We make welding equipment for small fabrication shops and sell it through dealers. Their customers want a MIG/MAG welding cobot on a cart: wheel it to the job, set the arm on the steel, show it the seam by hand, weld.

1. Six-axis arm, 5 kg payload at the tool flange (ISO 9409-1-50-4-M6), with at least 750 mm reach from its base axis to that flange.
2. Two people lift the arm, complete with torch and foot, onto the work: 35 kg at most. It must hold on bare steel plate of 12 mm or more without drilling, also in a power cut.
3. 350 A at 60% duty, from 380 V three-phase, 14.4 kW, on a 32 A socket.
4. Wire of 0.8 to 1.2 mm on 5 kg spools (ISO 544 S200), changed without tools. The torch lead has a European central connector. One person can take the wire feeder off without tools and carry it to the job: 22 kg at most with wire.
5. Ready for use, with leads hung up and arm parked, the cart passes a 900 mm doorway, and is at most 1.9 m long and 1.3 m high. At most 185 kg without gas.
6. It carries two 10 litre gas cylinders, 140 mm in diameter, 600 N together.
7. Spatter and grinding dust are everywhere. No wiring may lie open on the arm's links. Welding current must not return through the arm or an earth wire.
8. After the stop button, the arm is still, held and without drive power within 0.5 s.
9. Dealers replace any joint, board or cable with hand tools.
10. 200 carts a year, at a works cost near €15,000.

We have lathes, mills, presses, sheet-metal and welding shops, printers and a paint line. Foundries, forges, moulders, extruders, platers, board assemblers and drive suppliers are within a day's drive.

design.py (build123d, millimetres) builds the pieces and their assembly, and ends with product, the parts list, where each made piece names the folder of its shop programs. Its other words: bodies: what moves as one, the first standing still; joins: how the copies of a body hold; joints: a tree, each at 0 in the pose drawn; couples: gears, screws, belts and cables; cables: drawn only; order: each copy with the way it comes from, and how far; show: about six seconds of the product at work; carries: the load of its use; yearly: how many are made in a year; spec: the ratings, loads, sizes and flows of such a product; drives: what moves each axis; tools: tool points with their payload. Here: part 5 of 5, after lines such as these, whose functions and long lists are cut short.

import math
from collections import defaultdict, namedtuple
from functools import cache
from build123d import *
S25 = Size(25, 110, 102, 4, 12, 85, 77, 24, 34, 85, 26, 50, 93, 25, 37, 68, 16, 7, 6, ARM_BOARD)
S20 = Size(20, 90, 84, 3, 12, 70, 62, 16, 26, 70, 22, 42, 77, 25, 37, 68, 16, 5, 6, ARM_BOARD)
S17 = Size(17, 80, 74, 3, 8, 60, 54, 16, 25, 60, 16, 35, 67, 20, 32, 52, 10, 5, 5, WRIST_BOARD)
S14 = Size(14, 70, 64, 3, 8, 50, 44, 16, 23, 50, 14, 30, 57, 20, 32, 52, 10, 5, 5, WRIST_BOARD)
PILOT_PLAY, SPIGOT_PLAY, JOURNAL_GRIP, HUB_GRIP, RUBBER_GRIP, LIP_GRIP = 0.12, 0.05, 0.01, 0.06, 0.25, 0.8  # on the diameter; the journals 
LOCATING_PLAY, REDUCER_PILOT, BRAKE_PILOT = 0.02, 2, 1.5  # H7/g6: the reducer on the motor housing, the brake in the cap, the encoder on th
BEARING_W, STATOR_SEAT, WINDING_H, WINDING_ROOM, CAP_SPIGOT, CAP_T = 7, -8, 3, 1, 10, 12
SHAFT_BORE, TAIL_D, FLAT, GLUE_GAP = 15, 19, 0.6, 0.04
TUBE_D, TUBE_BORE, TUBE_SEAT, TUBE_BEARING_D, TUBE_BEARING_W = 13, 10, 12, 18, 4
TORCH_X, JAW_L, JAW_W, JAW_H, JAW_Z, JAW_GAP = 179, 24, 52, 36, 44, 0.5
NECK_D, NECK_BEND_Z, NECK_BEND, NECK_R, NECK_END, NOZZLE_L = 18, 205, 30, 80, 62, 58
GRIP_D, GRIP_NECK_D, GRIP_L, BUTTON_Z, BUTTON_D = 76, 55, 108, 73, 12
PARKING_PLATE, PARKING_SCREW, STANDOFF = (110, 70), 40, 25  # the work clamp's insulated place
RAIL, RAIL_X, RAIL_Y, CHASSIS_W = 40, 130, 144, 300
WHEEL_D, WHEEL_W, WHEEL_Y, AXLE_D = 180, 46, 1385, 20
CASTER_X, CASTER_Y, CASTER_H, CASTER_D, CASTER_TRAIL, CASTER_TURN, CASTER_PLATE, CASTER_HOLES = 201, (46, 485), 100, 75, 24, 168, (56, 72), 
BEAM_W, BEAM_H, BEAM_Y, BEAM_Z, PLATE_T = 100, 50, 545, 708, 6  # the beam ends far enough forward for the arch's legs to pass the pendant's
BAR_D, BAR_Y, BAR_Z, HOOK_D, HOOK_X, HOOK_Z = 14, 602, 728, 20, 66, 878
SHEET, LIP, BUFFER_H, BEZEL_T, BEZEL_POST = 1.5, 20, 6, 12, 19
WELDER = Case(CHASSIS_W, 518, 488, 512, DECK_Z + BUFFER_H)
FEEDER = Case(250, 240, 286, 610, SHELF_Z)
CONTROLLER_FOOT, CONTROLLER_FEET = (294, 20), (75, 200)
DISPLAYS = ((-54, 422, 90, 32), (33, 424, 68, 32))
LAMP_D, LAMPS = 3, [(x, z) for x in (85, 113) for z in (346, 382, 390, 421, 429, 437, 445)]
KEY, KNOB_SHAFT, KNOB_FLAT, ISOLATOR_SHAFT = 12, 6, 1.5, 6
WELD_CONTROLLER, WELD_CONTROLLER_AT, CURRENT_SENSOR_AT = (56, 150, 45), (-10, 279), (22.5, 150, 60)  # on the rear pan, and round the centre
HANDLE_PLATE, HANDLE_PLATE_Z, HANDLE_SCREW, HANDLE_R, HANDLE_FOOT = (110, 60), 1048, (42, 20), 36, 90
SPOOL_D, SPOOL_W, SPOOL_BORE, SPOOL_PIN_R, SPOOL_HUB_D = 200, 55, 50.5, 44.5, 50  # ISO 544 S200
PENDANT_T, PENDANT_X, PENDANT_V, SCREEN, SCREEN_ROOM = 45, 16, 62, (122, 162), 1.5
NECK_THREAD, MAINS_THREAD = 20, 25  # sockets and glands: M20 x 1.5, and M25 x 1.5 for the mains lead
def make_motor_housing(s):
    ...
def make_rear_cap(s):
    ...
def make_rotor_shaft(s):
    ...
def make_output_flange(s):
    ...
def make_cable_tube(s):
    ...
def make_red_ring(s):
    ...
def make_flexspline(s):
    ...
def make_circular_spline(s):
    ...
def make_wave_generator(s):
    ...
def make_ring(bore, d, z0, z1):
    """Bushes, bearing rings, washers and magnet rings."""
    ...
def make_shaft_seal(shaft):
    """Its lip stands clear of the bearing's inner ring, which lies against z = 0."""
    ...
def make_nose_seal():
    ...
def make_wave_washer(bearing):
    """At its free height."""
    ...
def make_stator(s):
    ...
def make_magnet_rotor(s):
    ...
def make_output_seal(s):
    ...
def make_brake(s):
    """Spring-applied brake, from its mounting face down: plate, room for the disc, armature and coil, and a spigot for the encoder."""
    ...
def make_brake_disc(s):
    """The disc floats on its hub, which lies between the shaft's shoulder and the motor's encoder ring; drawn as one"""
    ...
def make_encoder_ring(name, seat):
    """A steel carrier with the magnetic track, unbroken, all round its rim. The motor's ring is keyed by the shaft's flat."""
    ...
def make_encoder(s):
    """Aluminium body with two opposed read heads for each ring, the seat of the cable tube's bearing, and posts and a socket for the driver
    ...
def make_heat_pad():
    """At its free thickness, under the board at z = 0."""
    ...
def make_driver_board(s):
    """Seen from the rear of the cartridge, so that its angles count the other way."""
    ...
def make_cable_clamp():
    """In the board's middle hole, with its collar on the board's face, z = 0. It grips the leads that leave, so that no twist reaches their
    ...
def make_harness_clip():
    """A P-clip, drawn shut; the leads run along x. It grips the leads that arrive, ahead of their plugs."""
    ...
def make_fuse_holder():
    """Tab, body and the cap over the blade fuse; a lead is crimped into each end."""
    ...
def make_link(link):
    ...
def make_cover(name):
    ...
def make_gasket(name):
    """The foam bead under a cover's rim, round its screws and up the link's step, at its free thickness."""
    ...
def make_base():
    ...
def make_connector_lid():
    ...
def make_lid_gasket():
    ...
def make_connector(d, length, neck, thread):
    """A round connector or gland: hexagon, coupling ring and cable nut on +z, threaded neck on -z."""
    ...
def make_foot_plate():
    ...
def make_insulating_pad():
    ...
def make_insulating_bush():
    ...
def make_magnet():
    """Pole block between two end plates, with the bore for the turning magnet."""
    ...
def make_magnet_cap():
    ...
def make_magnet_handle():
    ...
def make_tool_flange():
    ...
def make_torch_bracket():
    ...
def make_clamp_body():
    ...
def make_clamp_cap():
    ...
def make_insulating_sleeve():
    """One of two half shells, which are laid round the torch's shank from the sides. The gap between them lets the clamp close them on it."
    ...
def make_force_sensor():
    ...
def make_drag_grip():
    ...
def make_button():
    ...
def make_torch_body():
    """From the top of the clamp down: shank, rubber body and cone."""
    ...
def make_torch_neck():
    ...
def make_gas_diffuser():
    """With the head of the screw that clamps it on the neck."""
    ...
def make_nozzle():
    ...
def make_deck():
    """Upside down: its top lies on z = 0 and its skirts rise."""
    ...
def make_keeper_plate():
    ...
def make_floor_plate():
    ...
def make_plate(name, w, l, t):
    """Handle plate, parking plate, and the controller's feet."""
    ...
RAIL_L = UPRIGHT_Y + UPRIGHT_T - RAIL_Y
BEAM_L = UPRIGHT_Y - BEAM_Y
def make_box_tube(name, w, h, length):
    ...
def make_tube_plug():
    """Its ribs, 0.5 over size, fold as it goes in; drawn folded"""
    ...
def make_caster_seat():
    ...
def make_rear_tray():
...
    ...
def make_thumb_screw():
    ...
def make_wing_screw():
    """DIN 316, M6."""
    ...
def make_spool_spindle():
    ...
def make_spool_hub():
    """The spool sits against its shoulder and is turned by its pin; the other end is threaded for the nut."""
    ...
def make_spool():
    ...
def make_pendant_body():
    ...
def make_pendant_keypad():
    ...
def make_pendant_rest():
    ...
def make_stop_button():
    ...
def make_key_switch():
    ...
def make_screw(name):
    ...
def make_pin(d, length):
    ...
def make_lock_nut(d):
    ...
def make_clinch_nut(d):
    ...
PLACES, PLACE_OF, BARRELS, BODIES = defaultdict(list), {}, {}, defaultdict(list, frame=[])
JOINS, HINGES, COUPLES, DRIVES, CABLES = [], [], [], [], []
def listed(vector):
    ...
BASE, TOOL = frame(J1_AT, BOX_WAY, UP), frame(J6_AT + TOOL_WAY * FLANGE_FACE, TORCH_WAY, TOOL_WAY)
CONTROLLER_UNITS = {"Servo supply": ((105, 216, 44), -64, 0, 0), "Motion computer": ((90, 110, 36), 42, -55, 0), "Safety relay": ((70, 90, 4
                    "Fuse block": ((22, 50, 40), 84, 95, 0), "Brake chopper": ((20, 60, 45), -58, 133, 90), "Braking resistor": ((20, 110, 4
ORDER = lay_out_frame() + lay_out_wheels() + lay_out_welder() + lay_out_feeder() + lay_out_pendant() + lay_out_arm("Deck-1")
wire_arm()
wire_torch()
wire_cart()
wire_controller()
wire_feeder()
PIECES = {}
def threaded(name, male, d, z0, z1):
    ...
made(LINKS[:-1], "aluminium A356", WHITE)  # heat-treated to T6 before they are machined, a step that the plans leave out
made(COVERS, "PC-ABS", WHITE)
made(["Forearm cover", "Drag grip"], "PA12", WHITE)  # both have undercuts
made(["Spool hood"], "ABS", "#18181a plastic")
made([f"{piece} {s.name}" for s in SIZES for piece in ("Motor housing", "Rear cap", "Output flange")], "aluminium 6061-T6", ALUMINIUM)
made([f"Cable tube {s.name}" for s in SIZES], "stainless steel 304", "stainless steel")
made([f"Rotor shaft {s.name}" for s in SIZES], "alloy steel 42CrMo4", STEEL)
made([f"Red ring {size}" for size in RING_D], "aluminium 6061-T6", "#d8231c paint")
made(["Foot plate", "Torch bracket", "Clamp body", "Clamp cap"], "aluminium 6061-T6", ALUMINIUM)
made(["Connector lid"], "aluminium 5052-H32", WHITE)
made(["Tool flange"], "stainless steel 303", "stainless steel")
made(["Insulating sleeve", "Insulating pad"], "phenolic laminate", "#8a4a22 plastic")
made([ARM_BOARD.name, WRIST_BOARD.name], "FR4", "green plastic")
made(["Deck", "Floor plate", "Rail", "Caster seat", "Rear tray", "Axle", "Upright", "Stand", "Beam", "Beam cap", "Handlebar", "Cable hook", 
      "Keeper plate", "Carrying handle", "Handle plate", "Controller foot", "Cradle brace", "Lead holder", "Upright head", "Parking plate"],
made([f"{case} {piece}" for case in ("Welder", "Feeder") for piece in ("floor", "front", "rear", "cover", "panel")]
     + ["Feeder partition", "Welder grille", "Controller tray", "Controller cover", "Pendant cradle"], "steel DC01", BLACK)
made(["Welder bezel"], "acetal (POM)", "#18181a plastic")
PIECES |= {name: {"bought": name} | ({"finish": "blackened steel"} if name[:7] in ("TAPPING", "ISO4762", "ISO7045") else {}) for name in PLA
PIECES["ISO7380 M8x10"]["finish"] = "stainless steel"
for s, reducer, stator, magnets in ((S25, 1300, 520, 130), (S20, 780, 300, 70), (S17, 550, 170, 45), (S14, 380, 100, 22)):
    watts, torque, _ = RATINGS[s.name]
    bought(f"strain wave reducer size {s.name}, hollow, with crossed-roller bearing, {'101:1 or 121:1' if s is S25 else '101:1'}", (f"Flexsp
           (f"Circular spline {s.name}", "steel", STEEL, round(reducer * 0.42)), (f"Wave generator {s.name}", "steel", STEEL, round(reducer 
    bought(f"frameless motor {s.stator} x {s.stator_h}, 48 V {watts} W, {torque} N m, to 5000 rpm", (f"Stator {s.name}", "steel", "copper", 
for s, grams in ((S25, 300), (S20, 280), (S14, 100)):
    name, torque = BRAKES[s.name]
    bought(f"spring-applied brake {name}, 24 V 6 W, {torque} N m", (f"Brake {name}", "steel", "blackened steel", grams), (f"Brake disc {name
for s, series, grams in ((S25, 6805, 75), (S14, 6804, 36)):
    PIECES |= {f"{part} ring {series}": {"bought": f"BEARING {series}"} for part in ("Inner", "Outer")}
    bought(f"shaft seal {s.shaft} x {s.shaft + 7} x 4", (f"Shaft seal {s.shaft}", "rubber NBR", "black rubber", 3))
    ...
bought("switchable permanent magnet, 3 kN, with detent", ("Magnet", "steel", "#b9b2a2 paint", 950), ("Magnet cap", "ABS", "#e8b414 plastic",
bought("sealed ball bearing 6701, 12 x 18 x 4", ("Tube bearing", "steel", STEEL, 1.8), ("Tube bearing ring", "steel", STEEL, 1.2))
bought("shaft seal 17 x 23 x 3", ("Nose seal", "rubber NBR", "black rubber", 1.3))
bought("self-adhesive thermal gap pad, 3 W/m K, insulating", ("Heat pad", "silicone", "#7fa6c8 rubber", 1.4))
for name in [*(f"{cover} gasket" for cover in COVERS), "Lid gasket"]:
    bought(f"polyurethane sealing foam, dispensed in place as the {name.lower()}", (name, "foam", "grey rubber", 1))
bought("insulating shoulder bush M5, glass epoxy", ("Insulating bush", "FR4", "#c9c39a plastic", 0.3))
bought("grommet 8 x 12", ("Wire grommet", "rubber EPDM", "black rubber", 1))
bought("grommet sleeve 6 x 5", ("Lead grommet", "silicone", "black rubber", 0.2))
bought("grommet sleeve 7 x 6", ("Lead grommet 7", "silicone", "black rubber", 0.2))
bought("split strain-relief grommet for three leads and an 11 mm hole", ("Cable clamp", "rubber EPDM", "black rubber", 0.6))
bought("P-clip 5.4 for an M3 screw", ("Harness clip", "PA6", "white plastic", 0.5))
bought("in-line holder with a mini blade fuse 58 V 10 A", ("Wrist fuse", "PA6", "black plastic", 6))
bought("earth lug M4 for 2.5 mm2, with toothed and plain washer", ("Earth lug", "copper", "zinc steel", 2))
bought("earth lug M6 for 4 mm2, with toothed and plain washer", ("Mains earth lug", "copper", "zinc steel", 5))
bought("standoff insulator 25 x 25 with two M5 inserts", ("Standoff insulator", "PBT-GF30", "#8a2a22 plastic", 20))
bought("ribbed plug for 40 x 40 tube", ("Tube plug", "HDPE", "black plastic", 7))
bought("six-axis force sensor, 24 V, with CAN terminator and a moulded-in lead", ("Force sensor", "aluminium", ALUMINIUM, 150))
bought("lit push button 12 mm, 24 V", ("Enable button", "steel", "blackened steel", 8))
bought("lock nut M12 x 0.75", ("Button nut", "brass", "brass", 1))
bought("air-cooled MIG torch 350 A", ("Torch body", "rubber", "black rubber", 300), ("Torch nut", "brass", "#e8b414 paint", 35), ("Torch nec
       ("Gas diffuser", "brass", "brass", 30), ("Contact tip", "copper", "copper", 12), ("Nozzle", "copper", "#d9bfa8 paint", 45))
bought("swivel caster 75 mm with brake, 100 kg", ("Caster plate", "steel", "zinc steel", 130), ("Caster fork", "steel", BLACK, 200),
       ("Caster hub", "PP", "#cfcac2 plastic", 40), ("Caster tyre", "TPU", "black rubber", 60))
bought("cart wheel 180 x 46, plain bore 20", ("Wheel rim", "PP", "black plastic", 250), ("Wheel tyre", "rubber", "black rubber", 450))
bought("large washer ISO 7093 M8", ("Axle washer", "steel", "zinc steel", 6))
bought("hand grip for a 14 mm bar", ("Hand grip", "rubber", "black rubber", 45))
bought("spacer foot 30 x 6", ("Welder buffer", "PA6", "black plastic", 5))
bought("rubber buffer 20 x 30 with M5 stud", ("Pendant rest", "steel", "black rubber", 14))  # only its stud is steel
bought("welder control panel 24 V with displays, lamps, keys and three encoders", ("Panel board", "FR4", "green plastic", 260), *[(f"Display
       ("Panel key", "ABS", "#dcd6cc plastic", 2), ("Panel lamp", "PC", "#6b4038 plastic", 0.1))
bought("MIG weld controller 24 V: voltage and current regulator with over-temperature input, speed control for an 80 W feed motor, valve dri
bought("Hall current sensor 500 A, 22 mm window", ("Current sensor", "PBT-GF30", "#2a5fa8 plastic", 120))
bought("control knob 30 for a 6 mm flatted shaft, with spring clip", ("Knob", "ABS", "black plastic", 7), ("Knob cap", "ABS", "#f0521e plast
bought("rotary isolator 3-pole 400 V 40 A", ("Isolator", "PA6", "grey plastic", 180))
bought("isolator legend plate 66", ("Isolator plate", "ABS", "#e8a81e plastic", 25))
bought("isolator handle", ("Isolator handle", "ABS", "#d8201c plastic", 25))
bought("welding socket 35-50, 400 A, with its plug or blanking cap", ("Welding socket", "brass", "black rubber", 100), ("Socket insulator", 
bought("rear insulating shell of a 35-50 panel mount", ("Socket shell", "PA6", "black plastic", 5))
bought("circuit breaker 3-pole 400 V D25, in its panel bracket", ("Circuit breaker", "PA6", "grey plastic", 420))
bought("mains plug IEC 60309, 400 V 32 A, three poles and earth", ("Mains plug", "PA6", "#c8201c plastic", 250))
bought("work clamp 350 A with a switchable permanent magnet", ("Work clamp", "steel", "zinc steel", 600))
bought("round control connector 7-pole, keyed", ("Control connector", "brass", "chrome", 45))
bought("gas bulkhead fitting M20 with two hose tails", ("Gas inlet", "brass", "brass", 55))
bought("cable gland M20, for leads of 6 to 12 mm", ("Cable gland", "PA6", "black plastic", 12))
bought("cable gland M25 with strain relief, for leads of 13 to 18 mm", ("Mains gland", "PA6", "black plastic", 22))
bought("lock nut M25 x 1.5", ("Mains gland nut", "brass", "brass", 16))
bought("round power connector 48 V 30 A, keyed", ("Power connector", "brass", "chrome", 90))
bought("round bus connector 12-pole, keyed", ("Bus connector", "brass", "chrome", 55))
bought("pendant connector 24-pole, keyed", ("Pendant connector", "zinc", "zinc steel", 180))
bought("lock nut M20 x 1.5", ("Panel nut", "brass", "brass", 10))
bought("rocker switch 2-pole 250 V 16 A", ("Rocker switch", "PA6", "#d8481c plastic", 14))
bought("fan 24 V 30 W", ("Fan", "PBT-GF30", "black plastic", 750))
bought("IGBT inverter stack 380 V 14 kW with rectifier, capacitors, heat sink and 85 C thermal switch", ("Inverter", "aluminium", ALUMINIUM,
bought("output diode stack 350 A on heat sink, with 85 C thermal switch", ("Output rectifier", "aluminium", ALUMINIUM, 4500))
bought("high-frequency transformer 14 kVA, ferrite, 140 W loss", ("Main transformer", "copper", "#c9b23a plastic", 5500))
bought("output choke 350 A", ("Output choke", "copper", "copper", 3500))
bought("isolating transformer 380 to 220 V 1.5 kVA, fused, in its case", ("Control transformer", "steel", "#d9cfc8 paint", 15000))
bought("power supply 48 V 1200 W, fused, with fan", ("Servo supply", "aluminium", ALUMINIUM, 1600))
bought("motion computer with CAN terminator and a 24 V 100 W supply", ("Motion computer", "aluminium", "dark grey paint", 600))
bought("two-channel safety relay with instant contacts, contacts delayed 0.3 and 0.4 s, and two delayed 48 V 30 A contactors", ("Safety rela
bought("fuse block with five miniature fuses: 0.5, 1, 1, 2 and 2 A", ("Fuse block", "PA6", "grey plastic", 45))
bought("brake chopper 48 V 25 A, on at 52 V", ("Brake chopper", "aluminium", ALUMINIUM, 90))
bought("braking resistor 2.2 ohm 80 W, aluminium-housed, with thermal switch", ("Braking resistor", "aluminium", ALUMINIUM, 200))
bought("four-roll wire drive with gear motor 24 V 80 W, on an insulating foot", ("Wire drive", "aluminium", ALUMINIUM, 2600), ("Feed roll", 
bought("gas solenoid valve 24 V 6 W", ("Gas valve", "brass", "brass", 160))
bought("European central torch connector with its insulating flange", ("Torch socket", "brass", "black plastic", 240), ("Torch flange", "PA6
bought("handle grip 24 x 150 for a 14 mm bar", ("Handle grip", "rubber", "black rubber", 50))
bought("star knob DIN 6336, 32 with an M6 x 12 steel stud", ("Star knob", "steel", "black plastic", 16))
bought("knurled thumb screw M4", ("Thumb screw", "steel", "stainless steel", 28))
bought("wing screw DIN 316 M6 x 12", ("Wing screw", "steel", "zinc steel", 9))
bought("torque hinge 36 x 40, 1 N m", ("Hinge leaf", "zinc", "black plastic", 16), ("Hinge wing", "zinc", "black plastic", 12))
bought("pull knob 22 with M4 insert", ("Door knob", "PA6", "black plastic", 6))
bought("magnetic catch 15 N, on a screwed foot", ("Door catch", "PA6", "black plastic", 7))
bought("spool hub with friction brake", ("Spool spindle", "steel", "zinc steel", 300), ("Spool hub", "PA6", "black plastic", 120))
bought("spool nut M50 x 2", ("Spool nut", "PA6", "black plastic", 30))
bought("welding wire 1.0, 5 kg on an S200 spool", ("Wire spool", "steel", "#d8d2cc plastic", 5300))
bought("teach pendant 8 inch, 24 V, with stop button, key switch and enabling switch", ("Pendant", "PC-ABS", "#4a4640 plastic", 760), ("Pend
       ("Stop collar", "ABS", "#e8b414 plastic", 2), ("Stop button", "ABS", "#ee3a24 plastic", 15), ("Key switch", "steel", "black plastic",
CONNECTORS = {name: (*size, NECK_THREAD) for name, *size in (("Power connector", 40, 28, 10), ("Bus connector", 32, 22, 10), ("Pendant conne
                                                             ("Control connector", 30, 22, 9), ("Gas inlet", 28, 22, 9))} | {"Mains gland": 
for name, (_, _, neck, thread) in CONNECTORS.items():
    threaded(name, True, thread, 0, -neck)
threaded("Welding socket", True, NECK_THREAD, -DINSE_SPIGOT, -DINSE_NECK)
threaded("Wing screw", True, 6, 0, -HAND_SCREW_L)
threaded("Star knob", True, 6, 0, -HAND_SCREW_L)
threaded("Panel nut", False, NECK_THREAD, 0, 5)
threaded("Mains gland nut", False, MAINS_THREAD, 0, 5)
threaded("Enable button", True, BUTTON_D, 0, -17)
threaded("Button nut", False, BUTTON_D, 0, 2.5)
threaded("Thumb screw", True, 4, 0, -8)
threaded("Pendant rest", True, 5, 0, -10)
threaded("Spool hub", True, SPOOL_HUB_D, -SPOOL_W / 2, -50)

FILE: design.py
threaded("Spool nut", False, SPOOL_HUB_D, -SPOOL_W / 2, -SPOOL_W / 2 - 14)

if __name__ == "__main__":
    assembly = Compound(children=[
        *[place * make_deck() for place in PLACES["Deck"]],  # Deck
        *[place * make_floor_plate() for place in PLACES["Floor plate"]],  # Floor plate
        *[place * make_keeper_plate() for place in PLACES["Keeper plate"]],  # Keeper plate
        *[place * make_box_tube("Rail", RAIL, RAIL, RAIL_L) for place in PLACES["Rail"]],  # Rail
        *[place * make_caster_seat() for place in PLACES["Caster seat"]],  # Caster seat
        *[place * make_rear_tray() for place in PLACES["Rear tray"]],  # Rear tray
        *[place * make_axle() for place in PLACES["Axle"]],  # Axle
        *[place * make_upright() for place in PLACES["Upright"]],  # Upright
        *[place * make_upright_head() for place in PLACES["Upright head"]],  # Upright head
        *[place * make_stand() for place in PLACES["Stand"]],  # Stand
        *[place * make_box_tube("Beam", BEAM_W, BEAM_H, BEAM_L) for place in PLACES["Beam"]],  # Beam
        *[place * make_beam_cap() for place in PLACES["Beam cap"]],  # Beam cap
        *[place * make_bent_rod(BAR_D, HANDLEBAR) for place in PLACES["Handlebar"]],  # Handlebar
        *[place * make_bent_rod(HOOK_D, HOOK) for place in PLACES["Cable hook"]],  # Cable hook
        *[place * make_shelf_riser() for place in PLACES["Shelf riser"]],  # Shelf riser
        *[place * make_screw("ISO7380 M5x8") for place in PLACES["ISO7380 M5x8"]],  # ISO7380 M5x8
        *[place * make_shelf() for place in PLACES["Shelf"]],  # Shelf
        *[place * make_clinch_nut(6) for place in PLACES["CLINCH M6"]],  # CLINCH M6
        *[place * make_caster_plate() for place in PLACES["Caster plate"]],  # Caster plate

        *[place * make_ring(8.1, 48, -13, 13) for place in PLACES["Caster hub"]],  # Caster hub
        *[place * make_tyre(48, CASTER_D, 25) for place in PLACES["Caster tyre"]],  # Caster tyre
        *[place * make_screw("ISO4762 M6x16") for place in PLACES["ISO4762 M6x16"]],  # ISO4762 M6x16
        *[place * make_lock_nut(6) for place in PLACES["ISO7040 M6"]],  # ISO7040 M6
        *[place * make_caster_fork() for place in PLACES["Caster fork"]],  # Caster fork
        *[place * make_wheel_rim() for place in PLACES["Wheel rim"]],  # Wheel rim
        *[place * make_tyre(WHEEL_D - 36, WHEEL_D, WHEEL_W - 2) for place in PLACES["Wheel tyre"]],  # Wheel tyre
        *[place * make_ring(8.4, 24, 0, 2) for place in PLACES["Axle washer"]],  # Axle washer
        *[place * make_hand_grip() for place in PLACES["Hand grip"]],  # Hand grip
        *[place * make_screw("ISO4762 M8x20") for place in PLACES["ISO4762 M8x20"]],  # ISO4762 M8x20
        *[place * make_tube_plug() for place in PLACES["Tube plug"]],  # Tube plug
        *[place * make_case_floor("Welder floor", WELDER) for place in PLACES["Welder floor"]],  # Welder floor
        *[place * make_end_pan("Welder front", WELDER) for place in PLACES["Welder front"]],  # Welder front
        *[place * make_end_pan("Welder rear", WELDER) for place in PLACES["Welder rear"]],  # Welder rear
        *[place * make_clinch_nut(4) for place in PLACES["CLINCH M4"]],  # CLINCH M4
        *[place * make_clinch_nut(5) for place in PLACES["CLINCH M5"]],  # CLINCH M5
        *[place * make_screw("ISO4762 M5x8") for place in PLACES["ISO4762 M5x8"]],  # ISO4762 M5x8
        *[place * make_earth_lug(4) for place in PLACES["Earth lug"]],  # Earth lug
        *[place * make_earth_lug(6) for place in PLACES["Mains earth lug"]],  # Mains earth lug
        *[place * make_screw("ISO4762 M4x6") for place in PLACES["ISO4762 M4x6"]],  # ISO4762 M4x6
        *[place * make_bezel() for place in PLACES["Welder bezel"]],  # Welder bezel
        *[place * make_grille() for place in PLACES["Welder grille"]],  # Welder grille
        *[place * make_screw("TAPPING 4.2x9.5") for place in PLACES["TAPPING 4.2x9.5"]],  # TAPPING 4.2x9.5
        *[place * make_panel_board() for place in PLACES["Panel board"]],  # Panel board
        *[place * make_block(*DISPLAYS[0][2:], -12, 0.5) for place in PLACES["Display 90"]],  # Display 90
        *[place * make_block(*DISPLAYS[1][2:], -12, 0.5) for place in PLACES["Display 68"]],  # Display 68
        *[place * make_block(KEY, KEY, -12, 1) for place in PLACES["Panel key"]],  # Panel key
        *[place * make_pin(LAMP_D, 12.5) for place in PLACES["Panel lamp"]],  # Panel lamp
        *[place * make_screw("ISO7045 M3x8") for place in PLACES["ISO7045 M3x8"]],  # ISO7045 M3x8
        *[place * make_knob() for place in PLACES["Knob"]],  # Knob
        *[place * make_block(21, 21, 19, 22, 10) for place in PLACES["Knob cap"]],  # Knob cap
        *[place * make_isolator() for place in PLACES["Isolator"]],  # Isolator
        *[place * make_isolator_plate() for place in PLACES["Isolator plate"]],  # Isolator plate

        *[place * make_isolator_handle() for place in PLACES["Isolator handle"]],  # Isolator handle
        *[place * make_screw("ISO7380 M4x12") for place in PLACES["ISO7380 M4x12"]],  # ISO7380 M4x12
        *[place * make_welding_socket() for place in PLACES["Welding socket"]],  # Welding socket
        *[place * make_socket_insulator() for place in PLACES["Socket insulator"]],  # Socket insulator
        *[place * make_socket_shell() for place in PLACES["Socket shell"]],  # Socket shell
        *[place * make_panel_nut() for place in PLACES["Panel nut"]],  # Panel nut
        *[place * make_connector(*CONNECTORS["Cable gland"]) for place in PLACES["Cable gland"]],  # Cable gland
        *[place * make_connector(*CONNECTORS["Mains gland"]) for place in PLACES["Mains gland"]],  # Mains gland
        *[place * make_panel_nut(MAINS_THREAD, 32) for place in PLACES["Mains gland nut"]],  # Mains gland nut
        *[place * make_connector(*CONNECTORS["Control connector"]) for place in PLACES["Control connector"]],  # Control connector
        *[place * make_circuit_breaker() for place in PLACES["Circuit breaker"]],  # Circuit breaker
        *[place * make_fan() for place in PLACES["Fan"]],  # Fan
        *[place * make_boxed_unit("Weld controller", *WELD_CONTROLLER) for place in PLACES["Weld controller"]],  # Weld controller
        *[place * make_current_sensor() for place in PLACES["Current sensor"]],  # Current sensor
        *[place * make_heat_sink_unit("Inverter", 220, 240, True) for place in PLACES["Inverter"]],  # Inverter
        *[place * make_heat_sink_unit("Output rectifier", 220, 200, False) for place in PLACES["Output rectifier"]],  # Output rectifier
        *[place * make_wound_unit("Main transformer", 110, 110, 130) for place in PLACES["Main transformer"]],  # Main transformer
        *[place * make_wound_unit("Output choke", 70, 100, 110) for place in PLACES["Output choke"]],  # Output choke
        *[place * make_case_cover("Welder cover", WELDER, True) for place in PLACES["Welder cover"]],  # Welder cover
        *[place * make_case_panel("Welder panel", WELDER, True) for place in PLACES["Welder panel"]],  # Welder panel
        *[place * make_plate("Parking plate", *PARKING_PLATE, PLATE_T) for place in PLACES["Parking plate"]],  # Parking plate
        *[place * make_standoff() for place in PLACES["Standoff insulator"]],  # Standoff insulator
        *[place * make_screw("ISO10642 M5x12") for place in PLACES["ISO10642 M5x12"]],  # ISO10642 M5x12
        *[place * make_cradle() for place in PLACES["Pendant cradle"]],  # Pendant cradle
        *[place * make_cradle_brace() for place in PLACES["Cradle brace"]],  # Cradle brace
        *[place * make_controller_tray() for place in PLACES["Controller tray"]],  # Controller tray
        *[place * make_controller_cover() for place in PLACES["Controller cover"]],  # Controller cover
        *[place * make_rocker() for place in PLACES["Rocker switch"]],  # Rocker switch
        *[place * make_plate("Controller foot", *CONTROLLER_FOOT, PLATE_T) for place in PLACES["Controller foot"]],  # Controller foot
        *[place * make_connector(*CONNECTORS["Pendant connector"]) for place in PLACES["Pendant connector"]],  # Pendant connector
        *[place * make_connector(*CONNECTORS["Power connector"]) for place in PLACES["Power connector"]],  # Power connector
        *[place * make_connector(*CONNECTORS["Bus connector"]) for place in PLACES["Bus connector"]],  # Bus connector
        *[place * make_boxed_unit("Servo supply", *CONTROLLER_UNITS["Servo supply"][0]) for place in PLACES["Servo supply"]],  # Servo supply
        *[place * make_boxed_unit("Motion computer", *CONTROLLER_UNITS["Motion computer"][0]) for place in PLACES["Motion computer"]],  # Motion computer
        *[place * make_boxed_unit("Safety relay", *CONTROLLER_UNITS["Safety relay"][0]) for place in PLACES["Safety relay"]],  # Safety relay
        *[place * make_boxed_unit("Fuse block", *CONTROLLER_UNITS["Fuse block"][0]) for place in PLACES["Fuse block"]],  # Fuse block
        *[place * make_boxed_unit("Brake chopper", *CONTROLLER_UNITS["Brake chopper"][0]) for place in PLACES["Brake chopper"]],  # Brake chopper
        *[place * make_boxed_unit("Braking resistor", *CONTROLLER_UNITS["Braking resistor"][0]) for place in PLACES["Braking resistor"]],  # Braking resistor
        *[place * make_screw("TAPPING 4.2x13") for place in PLACES["TAPPING 4.2x13"]],  # TAPPING 4.2x13
        *[place * make_ring(6.6, 30, 0, BUFFER_H) for place in PLACES["Welder buffer"]],  # Welder buffer
        *[place * make_arch() for place in PLACES["Arch"]],  # Arch
        *[place * make_arch_leg() for place in PLACES["Arch leg"]],  # Arch leg
        *[place * make_screw("ISO7380 M6x12") for place in PLACES["ISO7380 M6x12"]],  # ISO7380 M6x12
        *[place * make_case_floor("Feeder floor", FEEDER) for place in PLACES["Feeder floor"]],  # Feeder floor
        *[place * make_end_pan("Feeder front", FEEDER) for place in PLACES["Feeder front"]],  # Feeder front
        *[place * make_end_pan("Feeder rear", FEEDER) for place in PLACES["Feeder rear"]],  # Feeder rear
        *[place * make_torch_socket() for place in PLACES["Torch socket"]],  # Torch socket
        *[place * make_torch_flange() for place in PLACES["Torch flange"]],  # Torch flange
        *[place * make_wire_grommet() for place in PLACES["Wire grommet"]],  # Wire grommet
        *[place * make_connector(*CONNECTORS["Gas inlet"]) for place in PLACES["Gas inlet"]],  # Gas inlet
        *[place * make_wire_drive() for place in PLACES["Wire drive"]],  # Wire drive
        *[place * make_ring(8, ROLL_D, -6, 8) for place in PLACES["Feed roll"]],  # Feed roll
        *[place * make_screw("ISO4762 M5x10") for place in PLACES["ISO4762 M5x10"]],  # ISO4762 M5x10
        *[place * make_boxed_unit("Gas valve", 30, 40, 50) for place in PLACES["Gas valve"]],  # Gas valve
        *[place * make_case_cover("Feeder cover", FEEDER) for place in PLACES["Feeder cover"]],  # Feeder cover
        *[place * make_feeder_door() for place in PLACES["Feeder panel"]],  # Feeder panel
        *[place * make_feeder_partition() for place in PLACES["Feeder partition"]],  # Feeder partition
        *[place * make_hinge_leaf("Hinge leaf", 1) for place in PLACES["Hinge leaf"]],  # Hinge leaf
        *[place * make_hinge_leaf("Hinge wing", -1) for place in PLACES["Hinge wing"]],  # Hinge wing
        *[place * make_door_knob() for place in PLACES["Door knob"]],  # Door knob
        *[place * make_door_catch() for place in PLACES["Door catch"]],  # Door catch
        *[place * make_screw("ISO7380 M4x8") for place in PLACES["ISO7380 M4x8"]],  # ISO7380 M4x8
        *[place * make_wing_screw() for place in PLACES["Wing screw"]],  # Wing screw
        *[place * make_star_knob() for place in PLACES["Star knob"]],  # Star knob
        *[place * make_bent_rod(BAR_D, HANDLE) for place in PLACES["Carrying handle"]],  # Carrying handle
        *[place * make_handle_grip() for place in PLACES["Handle grip"]],  # Handle grip
        *[place * make_plate("Handle plate", *HANDLE_PLATE, PLATE_T) for place in PLACES["Handle plate"]],  # Handle plate
        *[place * make_screw("ISO4762 M6x20") for place in PLACES["ISO4762 M6x20"]],  # ISO4762 M6x20
        *[place * make_thumb_screw() for place in PLACES["Thumb screw"]],  # Thumb screw
        *[place * make_spool_spindle() for place in PLACES["Spool spindle"]],  # Spool spindle
        *[place * make_spool_hub() for place in PLACES["Spool hub"]],  # Spool hub
        *[place * make_spool() for place in PLACES["Wire spool"]],  # Wire spool
        *[place * make_ring(SPOOL_HUB_D, 70, -SPOOL_W / 2 - 14, -SPOOL_W / 2) for place in PLACES["Spool nut"]],  # Spool nut
        *[place * make_spool_hood() for place in PLACES["Spool hood"]],  # Spool hood
        *[place * make_spool_bracket() for place in PLACES["Spool bracket"]],  # Spool bracket
        *[place * make_screw("ISO4762 M6x10") for place in PLACES["ISO4762 M6x10"]],  # ISO4762 M6x10
        *[place * make_lead_holder() for place in PLACES["Lead holder"]],  # Lead holder
        *[place * make_pendant_rest() for place in PLACES["Pendant rest"]],  # Pendant rest
        *[place * make_lock_nut(5) for place in PLACES["ISO7040 M5"]],  # ISO7040 M5
        *[place * make_pendant_body() for place in PLACES["Pendant"]],  # Pendant
        *[place * make_pendant_keypad() for place in PLACES["Pendant keypad"]],  # Pendant keypad
        *[place * make_block(*SCREEN, 0, 0.5) for place in PLACES["Pendant screen"]],  # Pendant screen
        *[place * make_ring(8, 36, 0, 2) for place in PLACES["Stop collar"]],  # Stop collar
        *[place * make_stop_button() for place in PLACES["Stop button"]],  # Stop button
        *[place * make_key_switch() for place in PLACES["Key switch"]],  # Key switch
        *[place * make_block(11, 11, 1, 1.8, 5) for place in PLACES["Round key"]],  # Round key
        *[place * make_block(16, 10, 1, 1.8, 2.5) for place in PLACES["Jog key"]],  # Jog key
        *[place * make_control_transformer() for place in PLACES["Control transformer"]],  # Control transformer
        *[place * make_mains_plug() for place in PLACES["Mains plug"]],  # Mains plug
        *[place * make_work_clamp() for place in PLACES["Work clamp"]],  # Work clamp
        *[place * make_foot_plate() for place in PLACES["Foot plate"]],  # Foot plate
        *[place * make_base() for place in PLACES["Base"]],  # Base
        *[place * make_magnet() for place in PLACES["Magnet"]],  # Magnet
        *[place * make_magnet_cap() for place in PLACES["Magnet cap"]],  # Magnet cap
        *[place * make_magnet_handle() for place in PLACES["Magnet handle"]],  # Magnet handle
        *[place * make_insulating_pad() for place in PLACES["Insulating pad"]],  # Insulating pad
        *[place * make_insulating_bush() for place in PLACES["Insulating bush"]],  # Insulating bush
        *[place * make_screw("ISO4762 M5x16") for place in PLACES["ISO4762 M5x16"]],  # ISO4762 M5x16
        *[place * make_pin(6, 12) for place in PLACES["ISO2338 6x12"]],  # ISO2338 6x12
        *[place * make_motor_housing(S25) for place in PLACES["Motor housing 25"]],  # Motor housing 25
        *[place * make_rear_cap(S25) for place in PLACES["Rear cap 25"]],  # Rear cap 25
        *[place * make_stator(S25) for place in PLACES["Stator 25"]],  # Stator 25
        *[place * make_rotor_shaft(S25) for place in PLACES["Rotor shaft 25"]],  # Rotor shaft 25
        *[place * make_magnet_rotor(S25) for place in PLACES["Magnet rotor 25"]],  # Magnet rotor 25
        *[place * make_wave_generator(S25) for place in PLACES["Wave generator 25"]],  # Wave generator 25
        *[place * make_flexspline(S25) for place in PLACES["Flexspline 25"]],  # Flexspline 25
        *[place * make_output_seal(S25) for place in PLACES["Output seal 25"]],  # Output seal 25
        *[place * make_circular_spline(S25) for place in PLACES["Circular spline 25"]],  # Circular spline 25
        *[place * make_output_flange(S25) for place in PLACES["Output flange 25"]],  # Output flange 25
        *[place * make_cable_tube(S25) for place in PLACES["Cable tube 25"]],  # Cable tube 25
        *[place * make_ring(S25.shaft, S25.shaft + 3.8, 0, BEARING_W) for place in PLACES["Inner ring 6805"]],  # Inner ring 6805
        *[place * make_ring(S25.shaft + 4.3, S25.bearing, 0, BEARING_W) for place in PLACES["Outer ring 6805"]],  # Outer ring 6805
        *[place * make_shaft_seal(S25.shaft) for place in PLACES["Shaft seal 25"]],  # Shaft seal 25
        *[place * make_wave_washer(S25.bearing) for place in PLACES["Wave washer 6805"]],  # Wave washer 6805
        *[place * make_brake(S25) for place in PLACES["Brake 68"]],  # Brake 68
        *[place * make_brake_disc(S25) for place in PLACES["Brake disc 68"]],  # Brake disc 68
        *[place * make_encoder(S25) for place in PLACES["Encoder 68"]],  # Encoder 68
        *[place * make_encoder_ring("Motor ring 68", TAIL_D) for place in PLACES["Motor ring 68"]],  # Motor ring 68
        *[place * make_encoder_ring("Output ring 68", TUBE_SEAT) for place in PLACES["Output ring 68"]],  # Output ring 68
        *[place * make_ring(TUBE_BEARING_D - 2.8, TUBE_BEARING_D, 0, TUBE_BEARING_W) for place in PLACES["Tube bearing"]],  # Tube bearing
        *[place * make_ring(TUBE_SEAT, TUBE_SEAT + 2.8, 0, TUBE_BEARING_W) for place in PLACES["Tube bearing ring"]],  # Tube bearing ring
        *[place * make_nose_seal() for place in PLACES["Nose seal"]],  # Nose seal
        *[place * make_heat_pad() for place in PLACES["Heat pad"]],  # Heat pad
        *[place * make_driver_board(S25) for place in PLACES["Driver board 76"]],  # Driver board 76
        *[place * make_driver_board(S14) for place in PLACES["Driver board"]],  # Driver board
        *[place * make_link("Shoulder") for place in PLACES["Shoulder"]],  # Shoulder
        *[place * make_pin(3, 12) for place in PLACES["ISO2338 3x12"]],  # ISO2338 3x12
        *[place * make_ring(S14.lead, S14.lead + 1 + RUBBER_GRIP, 0, CAP_T - BRAKE_PILOT) for place in PLACES["Lead grommet"]],  # Lead grommet
        *[place * make_ring(S25.lead, S25.lead + 1 + RUBBER_GRIP, 0, CAP_T - BRAKE_PILOT) for place in PLACES["Lead grommet 7"]],  # Lead grommet 7
        *[place * make_cable_clamp() for place in PLACES["Cable clamp"]],  # Cable clamp
        *[place * make_harness_clip() for place in PLACES["Harness clip"]],  # Harness clip
        *[place * make_fuse_holder() for place in PLACES["Wrist fuse"]],  # Wrist fuse
        *[place * make_screw("ISO4762 M2.5x16") for place in PLACES["ISO4762 M2.5x16"]],  # ISO4762 M2.5x16
        *[place * make_screw("ISO10642 M3x8") for place in PLACES["ISO10642 M3x8"]],  # ISO10642 M3x8
        *[place * make_screw("ISO4762 M3x20") for place in PLACES["ISO4762 M3x20"]],  # ISO4762 M3x20
        *[place * make_screw("ISO4762 M4x35") for place in PLACES["ISO4762 M4x35"]],  # ISO4762 M4x35
        *[place * make_red_ring(S25) for place in PLACES["Red ring 25"]],  # Red ring 25
        *[place * make_screw("ISO4026 M4x5") for place in PLACES["ISO4026 M4x5"]],  # ISO4026 M4x5
        *[place * make_screw("ISO4762 M4x20") for place in PLACES["ISO4762 M4x20"]],  # ISO4762 M4x20
        *[place * make_link("Upper arm") for place in PLACES["Upper arm"]],  # Upper arm
        *[place * make_motor_housing(S20) for place in PLACES["Motor housing 20"]],  # Motor housing 20
        *[place * make_rear_cap(S20) for place in PLACES["Rear cap 20"]],  # Rear cap 20
        *[place * make_stator(S20) for place in PLACES["Stator 20"]],  # Stator 20
        *[place * make_rotor_shaft(S20) for place in PLACES["Rotor shaft 20"]],  # Rotor shaft 20
        *[place * make_magnet_rotor(S20) for place in PLACES["Magnet rotor 20"]],  # Magnet rotor 20
        *[place * make_wave_generator(S20) for place in PLACES["Wave generator 20"]],  # Wave generator 20
        *[place * make_flexspline(S20) for place in PLACES["Flexspline 20"]],  # Flexspline 20
        *[place * make_output_seal(S20) for place in PLACES["Output seal 20"]],  # Output seal 20
        *[place * make_circular_spline(S20) for place in PLACES["Circular spline 20"]],  # Circular spline 20
        *[place * make_output_flange(S20) for place in PLACES["Output flange 20"]],  # Output flange 20
        *[place * make_cable_tube(S20) for place in PLACES["Cable tube 20"]],  # Cable tube 20
        *[place * make_brake(S20) for place in PLACES["Brake 68 light"]],  # Brake 68 light
        *[place * make_brake_disc(S20) for place in PLACES["Brake disc 68 light"]],  # Brake disc 68 light
        *[place * make_link("Elbow") for place in PLACES["Elbow"]],  # Elbow
        *[place * make_screw("ISO4762 M3x25") for place in PLACES["ISO4762 M3x25"]],  # ISO4762 M3x25
        *[place * make_screw("ISO4762 M3x16") for place in PLACES["ISO4762 M3x16"]],  # ISO4762 M3x16
        *[place * make_motor_housing(S17) for place in PLACES["Motor housing 17"]],  # Motor housing 17
        *[place * make_rear_cap(S17) for place in PLACES["Rear cap 17"]],  # Rear cap 17
        *[place * make_stator(S17) for place in PLACES["Stator 17"]],  # Stator 17
        *[place * make_rotor_shaft(S17) for place in PLACES["Rotor shaft 17"]],  # Rotor shaft 17
        *[place * make_magnet_rotor(S17) for place in PLACES["Magnet rotor 17"]],  # Magnet rotor 17
        *[place * make_wave_generator(S17) for place in PLACES["Wave generator 17"]],  # Wave generator 17
        *[place * make_flexspline(S17) for place in PLACES["Flexspline 17"]],  # Flexspline 17
        *[place * make_output_seal(S17) for place in PLACES["Output seal 17"]],  # Output seal 17
        *[place * make_circular_spline(S17) for place in PLACES["Circular spline 17"]],  # Circular spline 17
        *[place * make_output_flange(S17) for place in PLACES["Output flange 17"]],  # Output flange 17
        *[place * make_cable_tube(S17) for place in PLACES["Cable tube 17"]],  # Cable tube 17
        *[place * make_ring(S14.shaft, S14.shaft + 3.8, 0, BEARING_W) for place in PLACES["Inner ring 6804"]],  # Inner ring 6804
        *[place * make_ring(S14.shaft + 4.3, S14.bearing, 0, BEARING_W) for place in PLACES["Outer ring 6804"]],  # Outer ring 6804
        *[place * make_shaft_seal(S14.shaft) for place in PLACES["Shaft seal 20"]],  # Shaft seal 20
        *[place * make_wave_washer(S14.bearing) for place in PLACES["Wave washer 6804"]],  # Wave washer 6804
        *[place * make_brake(S14) for place in PLACES["Brake 52"]],  # Brake 52
        *[place * make_brake_disc(S14) for place in PLACES["Brake disc 52"]],  # Brake disc 52
        *[place * make_encoder(S14) for place in PLACES["Encoder 52"]],  # Encoder 52
        *[place * make_encoder_ring("Motor ring 52", TAIL_D) for place in PLACES["Motor ring 52"]],  # Motor ring 52
        *[place * make_encoder_ring("Output ring 52", TUBE_SEAT) for place in PLACES["Output ring 52"]],  # Output ring 52
        *[place * make_link("Forearm") for place in PLACES["Forearm"]],  # Forearm
        *[place * make_red_ring(S17) for place in PLACES["Red ring 17"]],  # Red ring 17
        *[place * make_motor_housing(S14) for place in PLACES["Motor housing 14"]],  # Motor housing 14
        *[place * make_rear_cap(S14) for place in PLACES["Rear cap 14"]],  # Rear cap 14
        *[place * make_stator(S14) for place in PLACES["Stator 14"]],  # Stator 14
        *[place * make_rotor_shaft(S14) for place in PLACES["Rotor shaft 14"]],  # Rotor shaft 14
        *[place * make_magnet_rotor(S14) for place in PLACES["Magnet rotor 14"]],  # Magnet rotor 14
        *[place * make_wave_generator(S14) for place in PLACES["Wave generator 14"]],  # Wave generator 14
        *[place * make_flexspline(S14) for place in PLACES["Flexspline 14"]],  # Flexspline 14
        *[place * make_output_seal(S14) for place in PLACES["Output seal 14"]],  # Output seal 14
        *[place * make_circular_spline(S14) for place in PLACES["Circular spline 14"]],  # Circular spline 14
        *[place * make_output_flange(S14) for place in PLACES["Output flange 14"]],  # Output flange 14
        *[place * make_cable_tube(S14) for place in PLACES["Cable tube 14"]],  # Cable tube 14
        *[place * make_link("Wrist") for place in PLACES["Wrist"]],  # Wrist
        *[place * make_tool_flange() for place in PLACES["Tool flange"]],  # Tool flange
        *[place * make_red_ring(S14) for place in PLACES["Red ring 14"]],  # Red ring 14

        *[place * make_connector_lid() for place in PLACES["Connector lid"]],  # Connector lid
        *[place * make_lid_gasket() for place in PLACES["Lid gasket"]],  # Lid gasket
        *[place * make_screw("ISO7380 M4x10") for place in PLACES["ISO7380 M4x10"]],  # ISO7380 M4x10
        *[place * make_screw("ISO7380 M8x10") for place in PLACES["ISO7380 M8x10"]],  # ISO7380 M8x10
        *[place * make_cover("Shoulder cover") for place in PLACES["Shoulder cover"]],  # Shoulder cover
        *[place * make_gasket("Shoulder cover") for place in PLACES["Shoulder cover gasket"]],  # Shoulder cover gasket
        *[place * make_screw("ISO4762 M3x10") for place in PLACES["ISO4762 M3x10"]],  # ISO4762 M3x10
        *[place * make_cover("Upper arm cover") for place in PLACES["Upper arm cover"]],  # Upper arm cover
        *[place * make_gasket("Upper arm cover") for place in PLACES["Upper arm cover gasket"]],  # Upper arm cover gasket
        *[place * make_cover("Upper arm cap") for place in PLACES["Upper arm cap"]],  # Upper arm cap
        *[place * make_gasket("Upper arm cap") for place in PLACES["Upper arm cap gasket"]],  # Upper arm cap gasket
        *[place * make_cover("Elbow cover") for place in PLACES["Elbow cover"]],  # Elbow cover
        *[place * make_gasket("Elbow cover") for place in PLACES["Elbow cover gasket"]],  # Elbow cover gasket
        *[place * make_cover("Forearm cover") for place in PLACES["Forearm cover"]],  # Forearm cover
        *[place * make_gasket("Forearm cover") for place in PLACES["Forearm cover gasket"]],  # Forearm cover gasket
        *[place * make_cover("Wrist cover") for place in PLACES["Wrist cover"]],  # Wrist cover
        *[place * make_gasket("Wrist cover") for place in PLACES["Wrist cover gasket"]],  # Wrist cover gasket
        *[place * make_torch_bracket() for place in PLACES["Torch bracket"]],  # Torch bracket
        *[place * make_clamp_body() for place in PLACES["Clamp body"]],  # Clamp body
        *[place * make_force_sensor() for place in PLACES["Force sensor"]],  # Force sensor
        *[place * make_drag_grip() for place in PLACES["Drag grip"]],  # Drag grip
        *[place * make_button() for place in PLACES["Enable button"]],  # Enable button
        *[place * make_panel_nut(BUTTON_D, 14, 2.5) for place in PLACES["Button nut"]],  # Button nut
        *[place * make_clamp_cap() for place in PLACES["Clamp cap"]],  # Clamp cap
        *[place * make_insulating_sleeve() for place in PLACES["Insulating sleeve"]],  # Insulating sleeve
        *[place * make_torch_body() for place in PLACES["Torch body"]],  # Torch body
        *[place * make_ring(5, 22, JAW_H + 50, JAW_H + 66) for place in PLACES["Torch nut"]],  # Torch nut
        *[place * make_torch_neck() for place in PLACES["Torch neck"]],  # Torch neck
        *[place * make_gas_diffuser() for place in PLACES["Gas diffuser"]],  # Gas diffuser
        *[place * make_ring(1.2, 6, 14, NOZZLE_L + 12) for place in PLACES["Contact tip"]],  # Contact tip
        *[place * make_nozzle() for place in PLACES["Nozzle"]],  # Nozzle
        *[place * make_screw("ISO4762 M6x30") for place in PLACES["ISO4762 M6x30"]],  # ISO4762 M6x30
        *[place * make_screw("ISO4762 M6x40") for place in PLACES["ISO4762 M6x40"]],  # ISO4762 M6x40
        *[place * make_screw("ISO4762 M3x12") for place in PLACES["ISO4762 M3x12"]],  # ISO4762 M3x12
        *[place * make_screw("ISO4762 M4x25") for place in PLACES["ISO4762 M4x25"]],  # ISO4762 M4x25
        *[place * make_screw("ISO4026 M6x8") for place in PLACES["ISO4026 M6x8"]],  # ISO4026 M6x8
    ])

product = {
    "name": "Cobot welding cart",
    "yearly": 200,
    "pieces": PIECES,
    "bodies": dict(BODIES),
    "joins": JOINS,  # the torch is clamped through the two half shells of its sleeve, by the cap's four screws
    "joints": HINGES,  # the axes' ranges hold with the arm off the cart; on it, the controller keeps the arm out of the welder, the feeder and their leads
    "couples": COUPLES,
    "drives": DRIVES,
    "tools": [{"on": "Tool flange-1", "at": listed(TOOL.position), "payload_kg": 5}],
    "cables": CABLES,
    "order": ORDER,
    "show": [{"move": {"J1": -25, "J2": -30, "J3": -5, "J4": 20, "J5": 10, "J6": 60}, "seconds": 1.2},
             {"move": {"J1": -35, "J2": -72, "J3": -12, "J4": -15, "J5": 62, "J6": -35}, "seconds": 1.3},
             {"move": {"J1": 35, "J4": 15, "J6": 35, "spool": 240}, "seconds": 2.6, "steady": True},
             {"move": {"J1": 0, "J2": 0, "J3": 0, "J4": 0, "J5": 0, "J6": 0}, "seconds": 1.4}],
    "carries": [{"on": ["Rear tray-1"], "newtons": 600}],  # two 10 litre gas cylinders, chained to the upright, or a foot
    "spec": {"grams": 167000, "volts": 380, "watts": 14400, "mates": [["Tool flange-1", "PCD 50"]]},  # the mass is an estimate: arm 23.5 kg, welder 38, cart 52, the rest 53
}
